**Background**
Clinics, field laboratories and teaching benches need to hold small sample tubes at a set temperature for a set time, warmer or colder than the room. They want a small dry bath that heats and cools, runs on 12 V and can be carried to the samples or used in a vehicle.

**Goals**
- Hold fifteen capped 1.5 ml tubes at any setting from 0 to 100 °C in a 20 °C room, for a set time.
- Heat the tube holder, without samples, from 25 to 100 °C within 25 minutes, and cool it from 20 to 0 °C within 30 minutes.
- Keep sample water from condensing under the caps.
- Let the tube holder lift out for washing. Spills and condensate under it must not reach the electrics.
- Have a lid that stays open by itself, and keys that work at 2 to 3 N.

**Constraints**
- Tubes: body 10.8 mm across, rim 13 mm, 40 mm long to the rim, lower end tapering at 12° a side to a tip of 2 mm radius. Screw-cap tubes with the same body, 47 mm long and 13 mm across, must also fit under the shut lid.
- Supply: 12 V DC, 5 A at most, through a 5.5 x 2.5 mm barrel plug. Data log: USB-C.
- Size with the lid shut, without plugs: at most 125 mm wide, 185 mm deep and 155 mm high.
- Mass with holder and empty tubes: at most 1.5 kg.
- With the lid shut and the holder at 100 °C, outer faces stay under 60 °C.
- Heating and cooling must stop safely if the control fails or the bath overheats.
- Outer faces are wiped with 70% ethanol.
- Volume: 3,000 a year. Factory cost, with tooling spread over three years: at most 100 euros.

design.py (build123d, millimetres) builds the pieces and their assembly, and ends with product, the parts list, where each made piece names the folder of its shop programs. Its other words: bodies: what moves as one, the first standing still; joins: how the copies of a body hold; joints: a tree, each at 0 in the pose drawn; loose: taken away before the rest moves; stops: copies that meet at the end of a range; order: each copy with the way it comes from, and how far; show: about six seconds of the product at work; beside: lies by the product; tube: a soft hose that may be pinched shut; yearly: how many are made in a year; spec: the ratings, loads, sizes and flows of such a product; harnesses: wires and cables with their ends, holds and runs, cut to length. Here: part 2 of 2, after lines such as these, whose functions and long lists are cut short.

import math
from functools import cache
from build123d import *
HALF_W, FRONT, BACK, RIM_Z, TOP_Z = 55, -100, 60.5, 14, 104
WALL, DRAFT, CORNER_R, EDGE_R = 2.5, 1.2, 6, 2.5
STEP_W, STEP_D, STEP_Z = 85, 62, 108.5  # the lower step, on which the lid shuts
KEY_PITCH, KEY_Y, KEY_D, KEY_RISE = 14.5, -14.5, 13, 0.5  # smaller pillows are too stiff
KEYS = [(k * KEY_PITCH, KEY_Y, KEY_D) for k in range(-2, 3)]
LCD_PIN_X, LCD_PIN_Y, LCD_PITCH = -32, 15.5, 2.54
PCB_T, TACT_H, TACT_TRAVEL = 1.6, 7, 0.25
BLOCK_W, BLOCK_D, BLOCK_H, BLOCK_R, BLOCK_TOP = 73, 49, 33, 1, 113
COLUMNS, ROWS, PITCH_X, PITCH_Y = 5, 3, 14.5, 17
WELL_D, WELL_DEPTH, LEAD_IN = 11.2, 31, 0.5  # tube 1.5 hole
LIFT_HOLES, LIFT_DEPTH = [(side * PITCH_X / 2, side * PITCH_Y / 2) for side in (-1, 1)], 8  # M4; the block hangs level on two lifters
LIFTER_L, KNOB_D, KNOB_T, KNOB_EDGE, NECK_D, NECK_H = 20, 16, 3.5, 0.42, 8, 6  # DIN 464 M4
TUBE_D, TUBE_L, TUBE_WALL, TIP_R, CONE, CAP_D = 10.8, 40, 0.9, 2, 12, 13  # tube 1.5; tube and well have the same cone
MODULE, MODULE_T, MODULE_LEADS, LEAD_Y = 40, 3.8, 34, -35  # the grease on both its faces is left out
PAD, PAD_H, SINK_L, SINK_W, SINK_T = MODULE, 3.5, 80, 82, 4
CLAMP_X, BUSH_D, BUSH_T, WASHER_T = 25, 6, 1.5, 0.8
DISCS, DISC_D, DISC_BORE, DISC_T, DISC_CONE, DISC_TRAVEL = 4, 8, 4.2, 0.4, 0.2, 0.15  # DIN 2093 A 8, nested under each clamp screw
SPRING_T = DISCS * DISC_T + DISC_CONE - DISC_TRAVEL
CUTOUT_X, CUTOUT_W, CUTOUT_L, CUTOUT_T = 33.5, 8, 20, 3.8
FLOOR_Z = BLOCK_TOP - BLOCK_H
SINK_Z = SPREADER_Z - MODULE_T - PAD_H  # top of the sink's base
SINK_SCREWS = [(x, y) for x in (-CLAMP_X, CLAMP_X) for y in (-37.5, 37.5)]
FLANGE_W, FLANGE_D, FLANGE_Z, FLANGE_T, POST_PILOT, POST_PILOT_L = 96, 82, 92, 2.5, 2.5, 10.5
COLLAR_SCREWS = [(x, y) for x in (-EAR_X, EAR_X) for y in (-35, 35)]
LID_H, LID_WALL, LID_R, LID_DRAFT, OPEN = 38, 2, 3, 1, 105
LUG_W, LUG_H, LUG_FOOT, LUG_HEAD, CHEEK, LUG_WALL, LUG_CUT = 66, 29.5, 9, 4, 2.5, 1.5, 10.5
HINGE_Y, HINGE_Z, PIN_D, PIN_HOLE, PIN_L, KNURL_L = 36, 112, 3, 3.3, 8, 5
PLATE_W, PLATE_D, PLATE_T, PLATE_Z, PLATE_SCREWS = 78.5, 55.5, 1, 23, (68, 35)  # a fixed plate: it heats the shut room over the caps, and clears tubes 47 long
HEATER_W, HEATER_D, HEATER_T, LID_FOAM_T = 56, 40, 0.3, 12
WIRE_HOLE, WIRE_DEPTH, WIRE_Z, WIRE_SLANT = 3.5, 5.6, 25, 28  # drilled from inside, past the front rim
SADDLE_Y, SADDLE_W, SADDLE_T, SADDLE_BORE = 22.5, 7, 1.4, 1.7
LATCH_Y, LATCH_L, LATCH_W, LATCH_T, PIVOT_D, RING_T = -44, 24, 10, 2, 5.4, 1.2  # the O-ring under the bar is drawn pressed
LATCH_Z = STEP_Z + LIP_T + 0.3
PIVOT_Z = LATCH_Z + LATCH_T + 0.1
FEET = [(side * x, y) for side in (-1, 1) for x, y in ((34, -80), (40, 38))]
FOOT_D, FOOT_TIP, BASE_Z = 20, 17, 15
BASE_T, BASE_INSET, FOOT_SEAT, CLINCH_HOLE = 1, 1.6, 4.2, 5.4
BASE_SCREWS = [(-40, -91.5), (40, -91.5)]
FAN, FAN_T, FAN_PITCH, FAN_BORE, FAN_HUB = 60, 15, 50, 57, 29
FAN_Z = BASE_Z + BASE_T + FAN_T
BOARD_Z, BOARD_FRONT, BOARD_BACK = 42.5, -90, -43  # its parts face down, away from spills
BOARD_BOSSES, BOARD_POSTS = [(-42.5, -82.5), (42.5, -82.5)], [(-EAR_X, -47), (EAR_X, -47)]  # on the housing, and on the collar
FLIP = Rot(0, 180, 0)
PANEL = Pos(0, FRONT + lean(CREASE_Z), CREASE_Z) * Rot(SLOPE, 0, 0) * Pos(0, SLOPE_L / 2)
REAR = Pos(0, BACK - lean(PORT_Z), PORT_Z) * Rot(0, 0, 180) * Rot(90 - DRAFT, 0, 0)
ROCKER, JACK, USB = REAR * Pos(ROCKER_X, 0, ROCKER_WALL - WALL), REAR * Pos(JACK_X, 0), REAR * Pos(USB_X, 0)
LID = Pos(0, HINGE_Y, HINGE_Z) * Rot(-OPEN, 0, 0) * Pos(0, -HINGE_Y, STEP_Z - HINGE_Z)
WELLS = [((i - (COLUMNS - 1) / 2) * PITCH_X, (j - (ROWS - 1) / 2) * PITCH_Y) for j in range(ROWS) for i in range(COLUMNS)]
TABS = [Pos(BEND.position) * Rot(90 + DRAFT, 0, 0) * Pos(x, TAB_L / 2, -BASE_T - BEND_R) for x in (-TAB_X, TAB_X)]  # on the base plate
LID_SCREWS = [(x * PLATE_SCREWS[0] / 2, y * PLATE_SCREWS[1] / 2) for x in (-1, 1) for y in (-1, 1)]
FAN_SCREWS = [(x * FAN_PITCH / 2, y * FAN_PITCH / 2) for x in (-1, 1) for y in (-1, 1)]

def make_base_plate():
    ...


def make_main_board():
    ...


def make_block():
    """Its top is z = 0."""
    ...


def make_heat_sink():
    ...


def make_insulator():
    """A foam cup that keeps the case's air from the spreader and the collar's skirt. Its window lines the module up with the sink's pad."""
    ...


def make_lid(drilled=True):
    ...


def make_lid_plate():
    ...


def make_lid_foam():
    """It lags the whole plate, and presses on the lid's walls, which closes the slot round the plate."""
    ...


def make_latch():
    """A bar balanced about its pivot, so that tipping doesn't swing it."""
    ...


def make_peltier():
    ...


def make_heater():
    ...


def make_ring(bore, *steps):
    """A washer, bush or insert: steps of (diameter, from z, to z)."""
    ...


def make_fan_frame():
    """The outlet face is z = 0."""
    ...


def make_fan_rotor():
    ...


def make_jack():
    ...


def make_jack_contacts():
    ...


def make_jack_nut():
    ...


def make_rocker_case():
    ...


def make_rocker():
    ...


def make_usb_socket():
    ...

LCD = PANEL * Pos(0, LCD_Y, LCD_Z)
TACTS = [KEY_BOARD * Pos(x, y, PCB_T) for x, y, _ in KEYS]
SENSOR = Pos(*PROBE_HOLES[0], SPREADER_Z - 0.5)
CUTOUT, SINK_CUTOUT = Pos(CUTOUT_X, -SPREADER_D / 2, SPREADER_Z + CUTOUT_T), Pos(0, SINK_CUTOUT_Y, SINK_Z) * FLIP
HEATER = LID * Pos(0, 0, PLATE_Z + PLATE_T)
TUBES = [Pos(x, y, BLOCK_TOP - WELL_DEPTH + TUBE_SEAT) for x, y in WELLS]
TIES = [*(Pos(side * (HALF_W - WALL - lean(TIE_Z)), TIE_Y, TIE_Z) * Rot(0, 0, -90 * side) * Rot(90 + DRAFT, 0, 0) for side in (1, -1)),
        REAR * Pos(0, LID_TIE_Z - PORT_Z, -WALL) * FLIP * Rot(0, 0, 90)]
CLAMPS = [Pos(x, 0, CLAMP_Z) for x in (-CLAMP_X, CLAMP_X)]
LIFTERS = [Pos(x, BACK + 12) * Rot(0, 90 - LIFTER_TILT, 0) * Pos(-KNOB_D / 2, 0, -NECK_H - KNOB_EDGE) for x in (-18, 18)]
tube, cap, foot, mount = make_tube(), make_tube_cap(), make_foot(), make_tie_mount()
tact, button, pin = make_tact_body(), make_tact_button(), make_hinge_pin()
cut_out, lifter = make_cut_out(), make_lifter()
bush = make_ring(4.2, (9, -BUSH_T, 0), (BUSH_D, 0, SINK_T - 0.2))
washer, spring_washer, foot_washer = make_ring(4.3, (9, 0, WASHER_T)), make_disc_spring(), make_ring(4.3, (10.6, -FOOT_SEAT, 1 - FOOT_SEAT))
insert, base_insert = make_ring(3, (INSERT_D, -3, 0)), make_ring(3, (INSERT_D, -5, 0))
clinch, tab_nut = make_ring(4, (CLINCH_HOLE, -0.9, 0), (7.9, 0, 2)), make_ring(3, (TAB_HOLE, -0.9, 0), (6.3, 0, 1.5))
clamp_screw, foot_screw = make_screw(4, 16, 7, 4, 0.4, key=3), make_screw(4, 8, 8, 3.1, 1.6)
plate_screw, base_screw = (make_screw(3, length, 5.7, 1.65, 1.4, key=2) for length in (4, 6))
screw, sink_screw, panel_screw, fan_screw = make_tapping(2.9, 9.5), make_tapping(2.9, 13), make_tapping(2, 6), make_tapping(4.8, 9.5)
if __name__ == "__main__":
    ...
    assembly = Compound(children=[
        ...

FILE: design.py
        SINK_CUTOUT * cut_out,  # Sink cut-out-1
        Pos(0, 0, SINK_Z + PAD_H) * make_peltier(),  # Peltier module-1
        Pos(0, 0, SINK_Z) * make_insulator(),  # Insulator-1
        Pos(0, 0, SINK_Z) * make_heat_sink(),  # Heat sink-1
        *[place * Pos(0, 0, SPRING_T + WASHER_T + BUSH_T) * bush for place in CLAMPS],  # Bush
        *[place * Pos(0, 0, SPRING_T) * washer for place in CLAMPS],  # Washer
        *[place * Pos(0, 0, SPRING_T - k * DISC_T) * FLIP * spring_washer for k in range(DISCS) for place in CLAMPS],  # Spring washer
        *[place * FLIP * clamp_screw for place in CLAMPS],  # Clamp screw
        *[Pos(x, y, SINK_Z - SINK_T) * FLIP * sink_screw for x, y in SINK_SCREWS],  # Sink screw
        *[Pos(x, y, FLANGE_Z) * FLIP * screw for x, y in COLLAR_SCREWS],  # Screw
        Pos(0, 0, BOARD_Z) * FLIP * make_main_board(),  # Main board-1
        *[Pos(x, y, BOARD_Z - PCB_T) * FLIP * screw for x, y in BOARD_BOSSES + BOARD_POSTS],  # Screw
        JACK * make_jack(),  # Power socket-1
        JACK * make_jack_contacts(),  # Socket contacts-1
        JACK * Pos(0, 0, 2 - WALL) * make_jack_nut(),  # Socket nut-1
        ROCKER * make_rocker_case(),  # Power switch-1
        ROCKER * Pos(0, 0, 1) * Rot(0, 20, 0) * Pos(0, 0, -1) * make_rocker(),  # Rocker-1
        USB * make_usb_socket(),  # USB socket-1
        *[place * mount for place in TIES],  # Tie mount
        Pos(0, 0, BASE_Z) * make_base_plate(),  # Base plate-1
        *[Pos(0, 0, BASE_Z) * tab * Pos(0, 0, BASE_T) * tab_nut for tab in TABS],  # Tab nut
        *[Pos(x, y, BASE_Z + BASE_T) * FLIP * base_insert for x, y in BASE_SCREWS],  # Base insert
        *[Pos(x, y, BASE_Z) * FLIP * base_screw for x, y in BASE_SCREWS],  # Base screw
        *[Pos(0, 0, BASE_Z) * tab * Pos(0, 0, -WALL) * FLIP * base_screw for tab in TABS],  # Base screw
        Pos(0, 0, FAN_Z) * FLIP * make_fan_frame(),  # Fan frame-1
        Pos(0, 0, FAN_Z) * FLIP * make_fan_rotor(),  # Fan rotor-1
        *[Pos(x, y, BASE_Z) * FLIP * fan_screw for x, y in FAN_SCREWS],  # Fan screw
        *[Pos(x, y, BASE_Z + BASE_T) * clinch for x, y in FEET],  # Clinch nut
        *[Pos(x, y, BASE_Z) * foot for x, y in FEET],  # Foot
        *[Pos(x, y, BASE_Z) * foot_washer for x, y in FEET],  # Foot washer
        *[Pos(x, y, BASE_Z - FOOT_SEAT) * FLIP * foot_screw for x, y in FEET],  # Foot screw
        LID * make_lid(),  # Lid-1
        *[LID * Pos(x, y, PLATE_Z + PLATE_T) * FLIP * insert for x, y in LID_SCREWS],  # Insert
        LID * Pos(0, 0, PLATE_Z) * make_lid_plate(),  # Lid plate-1
        HEATER * make_heater(),  # Lid heater-1
        HEATER * make_lid_foam(),  # Lid foam-1
        *[LID * Pos(x, y, PLATE_Z) * FLIP * plate_screw for x, y in LID_SCREWS],  # Plate screw
        *[Pos(side * LUG_W / 2, HINGE_Y, HINGE_Z) * Rot(0, -90 * side, 0) * pin for side in (-1, 1)],  # Hinge pin
        Pos(0, LATCH_Y, LATCH_Z - RING_T) * make_ring(PIVOT_D, (PIVOT_D + 3, 0, RING_T)),  # Latch ring-1
        Pos(0, LATCH_Y, LATCH_Z) * make_latch(),  # Latch-1
        Pos(0, LATCH_Y, PIVOT_Z) * make_ring(3.2, (7, 0, 0.5)),  # Latch washer-1
        Pos(0, LATCH_Y, PIVOT_Z + 0.5) * screw,  # Latch screw-1
        Pos(0, 0, BLOCK_TOP) * make_block(),  # Block-1
        *[place * tube for place in TUBES],  # Tube
        *[place * cap for place in TUBES],  # Tube cap
        *[place * lifter for place in LIFTERS],  # Lifter
    ])


# ---------------------------------------------------------------- product
def copies(name, last, first=1):
    return [f"{name}-{k}" for k in range(first, last + 1)]


def point(place, *xyz):
    return list((place * Pos(*xyz)).position)


def way(place, *xyz):
    return list((place * Pos(*xyz)).position - place.position)


def made(folder, material, finish, **more):
    return {"folder": folder, "material": material, "finish": finish, **more}


def bought(name, material, finish, grams, **more):
    return {"bought": name, "material": material, "finish": finish, "grams": grams, **more}


def put(names, side, travel):
    return {"put": [names] if isinstance(names, str) else names, "from": side, "travel": travel}


def stick(number):
    return {"put": [f"Tie mount-{number}"], "path": [way(TIES[number - 1], 0, 0, 3), [0, 0, -70]]}


ABOVE, BELOW = [0, 0, 1], [0, 0, -1]
OUTSIDE, INSIDE, BEHIND, IN_LID = way(PANEL, 0, 0, 1), way(PANEL, 0, 0, -1), way(REAR, 0, 0, 1), way(LID, 0, 0, -1)
DISPLAY, TACT = "character or graphic LCD module 1601, 16 x 1, 80 x 36, 5 V", "tactile switch 6 x 6 x 7, surface mount, 1.0 N"
SOCKET, SWITCH = "DC barrel socket, panel 5.5 x 2.5, M12, 24 V 5 A", "rectangular rocker switch 21 x 15, cut-out 19.2 x 13, 1-pole, 10 A"
BLOWER, FOOT, VIAL = "axial fan 60 x 60 x 15, 12 V, 28 m3/h", "rubber foot 20 x 15, screw hole M4, 9 kg", "microtube 1.5 ml with cap"
PICKED = COLUMNS
LID_GRIP, LID_FORCE = point(LID, 0, 0.3 - STEP_D / 2, LID_H / 2), [[OPEN, 0.33], [75, 0.18], [47, 0], [0, -0.28]]  # degrees, newtons to open
KEY_NAMES = ["program", "up", "down", "next", "start"]

# ---------------------------------------------------------------- wiring
LCD_PINS = {1: "GND", 2: "+5V", 3: "CONTRAST", 4: "RS", 5: "GND", 6: "E", 11: "D4", 12: "D5", 13: "D6", 14: "D7", 15: "LIGHT", 16: "GND"}
COLOURS = ["black", "red", "orange", "yellow", "green", "blue", "violet", "grey", "white", "brown", "pink", "black"]
FORWARD, ACROSS = [0, -1, 0], [1, 0, 0]


def plug(ref):
    return {"board": "Main board-1", "ref": ref, "after": "Main board-1"}


def end(copy, by, at, out, pitch, row=ACROSS):
    return {"on": copy, "by": by, "at": list(at), "out": out, "row": row, "pitch": pitch}


def tie(number, aside=0, above=4.7, after="Main board-1"):
    return {"tie": f"Tie mount-{number}", "at": point(TIES[number - 1], 0, aside, above), "along": way(TIES[number - 1], 1, 0, 0), "after": after}


def wires(first, second, size, nets, amps=0.01):
    """Pin to like pin."""
    return [[net, f"{first}.{k}", f"{second}.{k}", f"{size} {colour}", amps] for k, (net, colour) in enumerate(zip(nets, COLOURS), 1)]


def round_board(x):
    """From a plug at the main board's rear edge, round that edge and upward."""
    return [[x, BOARD_BACK + 5, BOARD_Z - 9.5], [x, BOARD_BACK + 3, BOARD_Z + 4]]


MODULE_Z = SINK_Z + PAD_H + MODULE_T / 2
HARNESSES = [
    {"name": "Supply", "after": "Socket nut-1",
     "ends": {"board": plug("J1"), "switch": end("Power switch-1", "solder", point(ROCKER, 3.5, 0, -20), FORWARD, 7),
              "socket": end("Socket contacts-1", "solder", point(JACK, 0, -2, -18.5), FORWARD, 4, BELOW)},
     "holds": {"tie": tie(1, above=5.5), "fork": {"at": [41, 29, 25], "along": [-0.5, 0.85, 0]}},
     "runs": [["board", 62, [37, -38, 21], "tie", 27, "fork", 16, "switch"], ["fork", 48, [28, 35, 22], [10, 35, 25], "socket"]],
     "wires": [["DC", "socket.1", "switch.1", "AWG20 red", 5], ["VIN", "switch.2", "board.1", "AWG20 red", 5], ["GND", "socket.2", "board.2", "AWG20 black", 5]]},
    {"name": "Module", "after": "@heat pump",  # a lead of each cut-out and one of the module are crimped together, drawn as one wire
     "ends": {"board": plug("J2"), "cutout": end("Thermal cut-out-1", "lead", point(CUTOUT, 0, 0, -CUTOUT_T / 2), FORWARD, 3),
              "sink": end("Sink cut-out-1", "lead", point(SINK_CUTOUT, 0, 0, -CUTOUT_T / 2), FORWARD, 3),
              "plus": end("Peltier module-1", "lead", (MODULE_LEADS / 2, LEAD_Y, MODULE_Z), FORWARD, 2), "minus": end("Peltier module-1", "lead", (-MODULE_LEADS / 2, LEAD_Y, MODULE_Z), FORWARD, 2)},
     "holds": {"fork": {"at": [10, -53, 58], "along": ABOVE}},
     "runs": [["board", 62, *round_board(10), "fork", 52, [30, -48, 76], "cutout"], ["fork", 29, "plus"], ["fork", 48, [-6, -52, 76], "minus"], ["fork", 25, "sink"]],
     "wires": [["TEC_A", "board.1", "cutout.1", "AWG20 PTFE red", 4], ["TEC_PLUS", "cutout.2", "plus.1", "AWG20 PTFE red", 4],
               ["TEC_MINUS", "minus.1", "sink.1", "AWG20 PTFE black", 4], ["OUT_B", "sink.2", "board.3", "AWG20 PTFE black", 4]]},
    {"name": "Sensor", "after": "@heat pump",
     "ends": {"board": plug("J4"), "probe": end("Block sensor-1", "lead", point(SENSOR, 0, 0, 0), BELOW, 1)},
     "runs": [["board", 118, *round_board(-2), [-24, -49, 60], point(SENSOR, 0, -37, -3), point(SENSOR, 0, -5, -4), "probe"]],
     "wires": wires("board", "probe", "AWG28 PTFE", ["BLOCK_NTC", "GND"])},
    {"name": "Display", "after": "Panel screw-4",
     "ends": {"board": plug("J7"), "lcd": {**end("Display board-1", "solder", point(LCD, LCD_PIN_X + 7.5 * LCD_PITCH, LCD_PIN_Y, -PCB_T), INSIDE, LCD_PITCH),
                                           "pins": {str(k): point(LCD, LCD_PIN_X + (pin - 1) * LCD_PITCH, LCD_PIN_Y, -PCB_T) for k, pin in enumerate(LCD_PINS, 1)}}},
     "runs": [["board", 82, *round_board(-19), [-19, -49, 55], [-17, -55, 68], "lcd"]], "wires": wires("board", "lcd", "AWG28", LCD_PINS.values())},
    {"name": "Keys", "after": "Panel screw-8",
     "ends": {"board": plug("J6"), "keys": {"board": "Key board-1", "ref": "J1"}},
     "runs": [["board", 65, [-16, BOARD_FRONT - 3, BOARD_Z - 7.5], [-16, BOARD_FRONT - 2, BOARD_Z + 2.5], [-14, -76, BOARD_Z + 4], "keys"]],
     "wires": wires("board", "keys", "AWG28", [*(name.upper() for name in KEY_NAMES), "GND"])},
    {"name": "Lid", "after": "Tie mount-3",
     "ends": {"board": {**plug("J5"), "fitted_in_place": True}, "heater": end("Lid heater-1", "lead", point(LID, 0, HEATER_D / 2 - 3, WIRE_Z), way(LID, 0, 1, 0), 1.5)},
     "holds": {"saddle": {"by": "Lid-1", "at": point(LID, 0, SADDLE_Y, WIRE_Z), "along": way(LID, 0, 1, 0), "after": "@hot plate"},
               "rear": tie(3, after="Tie mount-3"), "side": tie(2, 1.2)},
     "runs": [["heater", 5.5, "saddle", 80, point(LID, 0, STEP_D / 2 - 1, WIRE_Z), point(LID, 0, STEP_D / 2 + 2.5, 16), [0, HINGE_Y + 1, HINGE_Z - 2], [0, HINGE_Y + 1, TOP_Z - 6], "rear",
               105, [-8, 43, 52], [-44, 35, 36], "side", 78, [-44, -28, 24], [-37, -47, 24], "board"]],
     "wires": wires("board", "heater", "AWG26 PTFE", ["+12V", "LID", "LID_NTC", "GND"], 0.5)},
    {"name": "USB", "after": "USB socket-1",
     "ends": {"board": plug("J8"), "socket": end("USB socket-1", "lead", point(USB, 0, 0, -14), FORWARD, 1.5)}, "holds": {"side": tie(2, -1.2)},
     "runs": [["socket", 50, "side", 92, [-44, -28, 20], [-37, -50, 20], "board"]], "wires": wires("board", "socket", "AWG28", ["GND", "DP", "DM", "VBUS"])},
    {"name": "Fan", "after": "Screw-8",
     "ends": {"board": {"board": "Main board-1", "ref": "J3"}, "fan": end("Fan frame-1", "lead", (0, -FAN / 2, FAN_Z - 1.2), FORWARD, 1.2)},
     "runs": [["board", 80, [18, -62, 20], [0, -55, 20], "fan"]], "wires": [["+12V", "board.1", "fan.1", "AWG26 red", 0.15], ["FAN", "board.2", "fan.2", "AWG26 black", 0.15]]},
]

product = {
    "name": "Mini heating and cooling dry bath",
    "yearly": 3000,
    "pieces": {
        "Housing": made("housing", "PC-ABS", "white plastic"),
        "Collar": made("collar", "PBT-GF30", "white plastic"),
        "Lid": made("lid", "PC", "white plastic"),
        "Block": made("block", "aluminium 6061-T6", "aluminium", threads=[{"male": False, "d": 4, "pitch": 0.7, "from": [x, y, 0], "to": [x, y, -LIFT_DEPTH]} for x, y in LIFT_HOLES]),
        "Spreader": made("spreader", "aluminium 6061-T6", "aluminium"),
        "Heat sink": made("heat_sink", "aluminium 6063-T6", "aluminium"),
        "Lid plate": made("lid_plate", "aluminium 5052-H32", "#9a9da3 anodised aluminium"),
        "Base plate": made("base_plate", "galvanised steel DX51D", "zinc steel"),
        "Latch": made("latch", "stainless steel 304", "stainless steel"),
        "Overlay": made("overlay", "PET", "#84939e plastic", flexible=True),  # no adhesive round the keys; its layer is left out
        "Pane": made("pane", "PET", "clear"),
        "Floor gasket": made("floor_gasket", "foam", "grey foam"),  # closed-cell silicone sponge, good to 200 C
        "Collar seal": made("collar_seal", "foam", "dark grey foam"),
        "Insulator": made("insulator", "foam", "dark grey foam"),  # closed-cell silicone sponge, good to 200 C
        "Lid foam": made("lid_foam", "foam", "grey foam"),  # light closed-cell silicone foam, 0.045 W/mK
        "Main board": made("main_board", "FR4", "green"),  # the controller's firmware is left out
        "Key board": made("key_board", "FR4", "green"),
        "Peltier module": bought("Peltier module 40 x 40 x 3.8, 12 V 48 W, edge-sealed, for 150 C", "alumina", "white ceramic", 22),
        "Block sensor": bought("NTC thermistor probe 10k, 3 x 20, with leads", "stainless steel 304", "stainless steel", 1),
        "Thermal cut-out": bought("bimetal thermal cut-out 120 C, opens when hot, 10 A, 20 x 7.7 x 3.7, with leads", "steel", "nickel", 3),
        "Sink cut-out": bought("bimetal thermal cut-out 80 C, opens when hot, 10 A, 20 x 7.7 x 3.7, with leads", "steel", "nickel", 3),
        "Lid heater": bought("foil heater 56 x 40, 12 V 6 W, with NTC thermistor and thermal fuse 133 C", "polyimide", "#c87820 plastic", 3),
        "Display board": bought(DISPLAY, "glass-filled epoxy board", "green", 9.7),
        "Display bezel": bought(DISPLAY, "mild steel", "black", 8.5),
        "Display screen": bought(DISPLAY, "glass and acrylic light guide", "#232064, lit", 15.2),
        "Key switch": bought(TACT, "pa6", "black plastic", 0.25),
        "Key button": bought(TACT, "pom", "grey plastic", 0.06),
        "Power socket": bought(SOCKET, "pa6, glass-filled", "black plastic", 2, threads=[{"male": True, "d": 12, "pitch": 1, "from": [0, 0, -14], "to": [0, 0, 0]}]),
        "Socket contacts": bought(SOCKET, "brass, nickel-plated", "nickel", 0.55),
        "Socket nut": bought(SOCKET, "brass, nickel-plated", "nickel", 2.1, threads=[{"male": False, "d": 12, "pitch": 1, "from": [0, 0, -6.3], "to": [0, 0, -2]}]),
        "Power switch": bought(SWITCH, "pa66", "black plastic", 3),
        "Rocker": bought(SWITCH, "pa66", "black plastic", 1),
        "USB socket": bought("USB-C panel socket, snap-in, cut-out 13.8 x 5.6, with four leads and built-in 5.1k pull-downs on CC1 and CC2", "pa66", "black plastic", 2),
        "Fan frame": bought(BLOWER, "pbt, glass-filled", "black plastic", 24.4),
        "Fan rotor": bought(BLOWER, "pbt, glass-filled, on a steel ring magnet", "dark grey plastic", 16.8),
        "Foot": bought(FOOT, "rubber", "light grey rubber", 4.2),
        "Foot washer": bought(FOOT, "zinc steel", "zinc steel", 0.6),
        "Tie mount": bought("self-adhesive cable tie mount 12.5 x 12.5", "pa66", "white plastic", 0.3),
        "Bush": bought("insulating shoulder bush M4, 9 x 6 x 5.3", "PPS-GF40", "brown plastic", 0.2),
        "Spring washer": bought("disc spring DIN 2093 A, 8 x 4.2 x 0.4, stainless, 193 N", "stainless spring steel 301", "stainless steel", 0.11, flexible=True),
        "Lifter": bought("knurled thumb screw M4 x 20, with collar, head 16 x 9.5", "stainless steel 303", "stainless steel", 9.3,
                         threads=[{"male": True, "d": 4, "pitch": 0.7, "from": [0, 0, 0], "to": [0, 0, -LIFTER_L]}]),
        "Latch ring": bought("O-ring 5 x 1.5, silicone", "rubber", "light grey rubber", 0.05, flexible=True),
        "Latch washer": {"bought": "ISO7089 M3", "finish": "stainless steel"},
        "Latch screw": {"bought": "TAPPING 2.9x9.5", "finish": "stainless steel"},
        "Washer": {"bought": "ISO7089 M4", "finish": "stainless steel"},
        "Clamp screw": {"bought": "ISO4762 M4x16", "finish": "stainless steel"},
        "Plate screw": {"bought": "ISO7380 M3x4", "finish": "stainless steel"},
        "Base screw": {"bought": "ISO7380 M3x6", "finish": "stainless steel"},
        "Foot screw": {"bought": "ISO7045 M4x8"},
        "Screw": {"bought": "TAPPING 2.9x9.5"},
        "Sink screw": {"bought": "TAPPING 2.9x13"},
        "Panel screw": {"bought": "TAPPING 2x6"},
        "Fan screw": {"bought": "TAPPING 4.8x9.5"},
        "Hinge pin": bought("knurled hinge pin 3 x 8 for plastics, straight knurl 5 long", "stainless steel 303", "stainless steel", 0.43),
        "Insert": {"bought": "INSERT M3x3"},  # short, so that little heat reaches the lid's roof
        "Base insert": {"bought": "INSERT M3x5"},
        "Tab nut": {"bought": "CLINCH M3"},
        "Clinch nut": {"bought": "CLINCH M4"},
        "Tube": bought(VIAL, "PP medical", "clear", 0.8, prop=True),
        "Tube cap": bought(VIAL, "PP medical", "#e4e4e6 plastic", 0.2, prop=True),
    },
    "bodies": {
        "frame": ["Housing-1"],
        "lid": ["Lid-1", "Lid plate-1", "Lid heater-1", "Lid foam-1", *copies("Insert", 4), *copies("Plate screw", 4)],
        "block": ["Block-1", *(f"{name}-{k}" for name in ("Tube", "Tube cap") for k in range(1, len(WELLS) + 1) if k != PICKED)],
        "tube": [f"Tube-{PICKED}", f"Tube cap-{PICKED}"],
        "rotor": ["Fan rotor-1"],
        "rocker": ["Rocker-1"],
        "latch": ["Latch-1"],
        **{f"{name} button": [f"Key button-{k}"] for k, name in enumerate(KEY_NAMES, 1)},
    },
    "joins": [
        ["Overlay-1", "Housing-1", "glue"], ["Pane-1", "Housing-1", "glue"], ["Overlay-1", "Pane-1", "glue"],
        ["Block sensor-1", "Spreader-1", "glue"], ["Thermal cut-out-1", "Spreader-1", "glue"], ["Sink cut-out-1", "Heat sink-1", "glue"],
        ["Lid heater-1", "Lid plate-1", "glue"], ["Lid foam-1", "Lid plate-1", "glue"],
        ["Power switch-1", "Housing-1", "snap"], ["USB socket-1", "Housing-1", "snap"],
        ["Latch ring-1", "Housing-1", "press"],  # stretched over the pivot
        *[[name, "Housing-1", "glue"] for name in copies("Tie mount", 3)],
        *[[name, "Key board-1", "solder"] for name in copies("Key switch", 5)],
        *[[name, "Housing-1", "press"] for name in copies("Hinge pin", 2)],
        *[[name, "Housing-1", "press"] for name in copies("Base insert", 2)],  # knurled, and melted in
        *[[name, "Lid-1", "press"] for name in copies("Insert", 4)],  # knurled, and melted in
        *[[name, "Base plate-1", "press"] for name in copies("Clinch nut", 4) + copies("Tab nut", 2)],
        *[[f"Tube-{k}", "Block-1", "rests"] for k in range(1, len(WELLS) + 1) if k != PICKED],
    ],
    "joints": [
        {"name": "lid", "type": "hinge", "on": "frame", "moves": "lid", "at": [0, HINGE_Y, HINGE_Z], "axis": [1, 0, 0], "range": [0, OPEN]},
        {"name": "block", "type": "slide", "on": "frame", "moves": "block", "at": [0, 0, FLOOR_Z], "axis": ABOVE, "range": [0, 110], "loose": True},
        {"name": "tube", "type": "slide", "on": "block", "moves": "tube", "at": [*WELLS[PICKED - 1], BLOCK_TOP], "axis": ABOVE, "range": [0, WELL_DEPTH + 2], "loose": True},
        {"name": "fan", "type": "hinge", "on": "frame", "moves": "rotor", "at": [0, 0, FAN_Z], "axis": ABOVE},
        {"name": "latch", "type": "hinge", "on": "frame", "moves": "latch", "at": [0, LATCH_Y, LATCH_Z], "axis": ABOVE},  # it turns all round, and either end holds the lid
        {"name": "power", "type": "hinge", "on": "frame", "moves": "rocker", "at": point(ROCKER, 0, 0, 1), "axis": way(ROCKER, 0, -1, 0), "range": [0, 20]},
        *[{"name": f"{name} button", "type": "slide", "on": "frame", "moves": f"{name} button", "at": point(place, 0, 0, TACT_H), "axis": INSIDE, "range": [0, TACT_TRAVEL]}
          for name, place in zip(KEY_NAMES, TACTS)],
    ],
    "stops": [{"joint": "lid", "at": at, "between": ["Lid-1", "Housing-1"]} for at in (0, OPEN)],
    "order": [
        {"group": "sink", "steps": [{"put": ["Heat sink-1"]}, put("Sink cut-out-1", ABOVE, 10)]},
        {"group": "collar", "steps": [{"put": ["Collar-1"]}, put("Floor gasket-1", BELOW, 45), put("Collar seal-1", ABOVE, 25)]},
        {"group": "heat pump", "steps": [  # built upside down, so that the module is bedded in full sight
            {"put": ["Spreader-1"]}, put("Block sensor-1", BELOW, 25), put("Thermal cut-out-1", BELOW, 10),
            put("Insulator-1", BELOW, 30), put("Peltier module-1", BELOW, 15), put("@sink", BELOW, 15),
            put(copies("Bush", 2), BELOW, 50), put(copies("Washer", 2), BELOW, 50),
            *[put(copies("Spring washer", k + 1, k), BELOW, 50) for k in range(1, 2 * DISCS, 2)], put(copies("Clamp screw", 2), BELOW, 50),
            put("@collar", ABOVE, 55), put(copies("Sink screw", 4), BELOW, 45)]},
        {"group": "hot plate", "steps": [{"put": ["Lid plate-1"]}, put("Lid heater-1", way(LID, 0, 0, 1), 10), put("Lid foam-1", way(LID, 0, 0, 1), 10)]},
        {"group": "lid", "steps": [{"put": ["Lid-1"]}, put(copies("Insert", 4), IN_LID, 35), put("@hot plate", IN_LID, 45), put(copies("Plate screw", 4), IN_LID, 35)]},
        {"group": "keypad", "steps": [{"put": ["Key board-1"]}, put(copies("Key switch", 5) + copies("Key button", 5), OUTSIDE, 10)]},
        {"group": "base", "steps": [
            {"put": ["Base plate-1"]}, put(copies("Clinch nut", 4), ABOVE, 5), put(copies("Tab nut", 2), way(REAR, 0, 0, -1), 5),
            put(["Fan frame-1", "Fan rotor-1"], ABOVE, 20), put(copies("Fan screw", 4), BELOW, 15),
            put(copies("Foot", 4) + copies("Foot washer", 4), BELOW, 10), put(copies("Foot screw", 4), BELOW, 25)]},
        {"put": ["Housing-1"]}, put(copies("Base insert", 2), BELOW, 10),
        {"put": ["@keypad"], "path": [way(PANEL, 0, 0, -20), [0, 0, -70]]},
        {"put": copies("Panel screw", 8, 5), "path": [way(PANEL, 0, 0, -20), [0, 0, -70]]},
        {"put": ["Display board-1", "Display bezel-1", "Display screen-1"], "path": [way(PANEL, 0, 0, -20), [0, 0, -85]]},
        {"put": copies("Panel screw", 4), "path": [way(PANEL, 0, 0, -20), [0, 0, -85]]},
        put("Pane-1", OUTSIDE, 10), put("Overlay-1", OUTSIDE, 10),
        put("@lid", ABOVE, 20), put("Hinge pin-1", [-1, 0, 0], 30), put("Hinge pin-2", [1, 0, 0], 30),
        put("Latch ring-1", ABOVE, 20), put("Latch-1", ABOVE, 20), put("Latch washer-1", ABOVE, 20), put("Latch screw-1", ABOVE, 20),
        stick(3), put("@heat pump", BELOW, 105), put(copies("Screw", 4), BELOW, 95), stick(1), stick(2),
        put(["Power socket-1", "Socket contacts-1"], BEHIND, 25), put("USB socket-1", BEHIND, 25), put(["Power switch-1", "Rocker-1"], BEHIND, 25),
        {"put": ["Socket nut-1"], "path": [way(REAR, 0, 0, -17), [0, 0, -30]]},
        put("Main board-1", BELOW, 35), put(copies("Screw", 8, 5), BELOW, 45),
        put("@base", BELOW, 25), put(copies("Base screw", 2), BELOW, 25), put(copies("Base screw", 4, 3), BEHIND, 15),
        put("Block-1", ABOVE, 100), put(copies("Tube", 15) + copies("Tube cap", 15), ABOVE, 100), put(copies("Lifter", 2), [0, 1, 0], 30),
    ],
    "beside": copies("Lifter", 2),
    "harnesses": HARNESSES,
    "spec": {
        "size": [110, None, None],
        "grams": 1000,  # the rating is taken without block, lifters and tubes, which add 280
        "volts": 12, "watts": 60,  # from an outside adapter, which is left out
        "hot": {"Block-1": 100, "Spreader-1": 105, "Lid plate-1": 105, "Lid heater-1": 108},
        "mates": [["Block-1", "tube 1.5 hole"]], "wetted": ["Tube-1", "Tube cap-1"], "meets": ["water", "ethanol"], "range_c": [0, 100],
        "acts": [
            {"act": "plug in the supply", "mate": "barrel plug 5.5 x 2.5", "grip": "Power socket-1", "at": point(JACK, 0, 0, 2), "hold": "Housing-1",  # the hand holds the plug
             "by": ["the socket's contact leaf"], "curve": [[0, 0], [3, 8], [9, 5]], "source": "usual for such sockets"},
            {"act": "switch on", "joint": "power", "from": 20, "to": 0, "grip": "Rocker-1", "at": point(ROCKER, 6.5, 0, 2.3), "hold": "Housing-1",
             "by": ["the switch's own spring"], "curve": [[20, 0], [14, 3], [10, 0], [0, -1]], "source": "usual for such switches"},
            {"act": "open the lid", "joint": "lid", "from": OPEN, "to": 0, "grip": "Lid-1", "at": LID_GRIP, "hold": "Housing-1",
             "by": ["weight"], "curve": LID_FORCE, "source": "worked"},
            {"act": "lift", "joint": "block", "from": 0, "to": BLOCK_H, "grip": "Block-1", "at": [*LIFT_HOLES[0], BLOCK_TOP], "hold": "Housing-1",  # the hand holds the two lifters, once they are screwed in
             "by": ["weight"], "curve": [[0, 2.45], [BLOCK_H, 2.45]], "source": "worked"},
            {"act": "tube from hole", "joint": "tube", "from": 0, "to": WELL_DEPTH, "grip": f"Tube cap-{PICKED}", "at": point(TUBES[PICKED - 1], CAP_D / 2, 0, TUBE_L), "hold": "Block-1",
             "by": ["weight"], "curve": [[0, 0.01], [WELL_DEPTH, 0.01]], "source": "worked"},
            {"act": "shut the lid", "joint": "lid", "from": 0, "to": OPEN, "grip": "Lid-1", "at": LID_GRIP, "hold": "Housing-1",
             "by": ["weight"], "curve": [[angle, -force] for angle, force in LID_FORCE[::-1]], "source": "worked"},
            {"act": "key press", "joint": "start button", "from": 0, "to": TACT_TRAVEL, "grip": "Key button-5", "at": point(PANEL, *KEYS[-1][:2], KEY_RISE), "hold": "Housing-1",
             # the finger presses the overlay's pillow, which first closes the gap over the button
             "by": ["the switch's own dome", "the overlay's pillow"], "curve": [[0, 0.5], [0.14, 2.4], [0.21, 1.8], [TACT_TRAVEL, 3]], "source": "worked"}]},
    "show": [{"light": True, "seconds": 0.5}, {"move": {"tube": WELL_DEPTH}, "seconds": 0.7}, {"move": {"tube": 0}, "seconds": 0.7}, {"move": {"lid": OPEN}, "seconds": 1.2}, {"move": {"latch": 90}, "seconds": 0.5},
             {"move": {"start button": TACT_TRAVEL}, "seconds": 0.3}, {"move": {"start button": 0}, "seconds": 0.3}, {"move": {"fan": 1440}, "seconds": 1.3, "steady": True}, {"move": {"latch": 0}, "seconds": 0.5}, {"move": {"lid": 0}, "seconds": 1.2}],
}
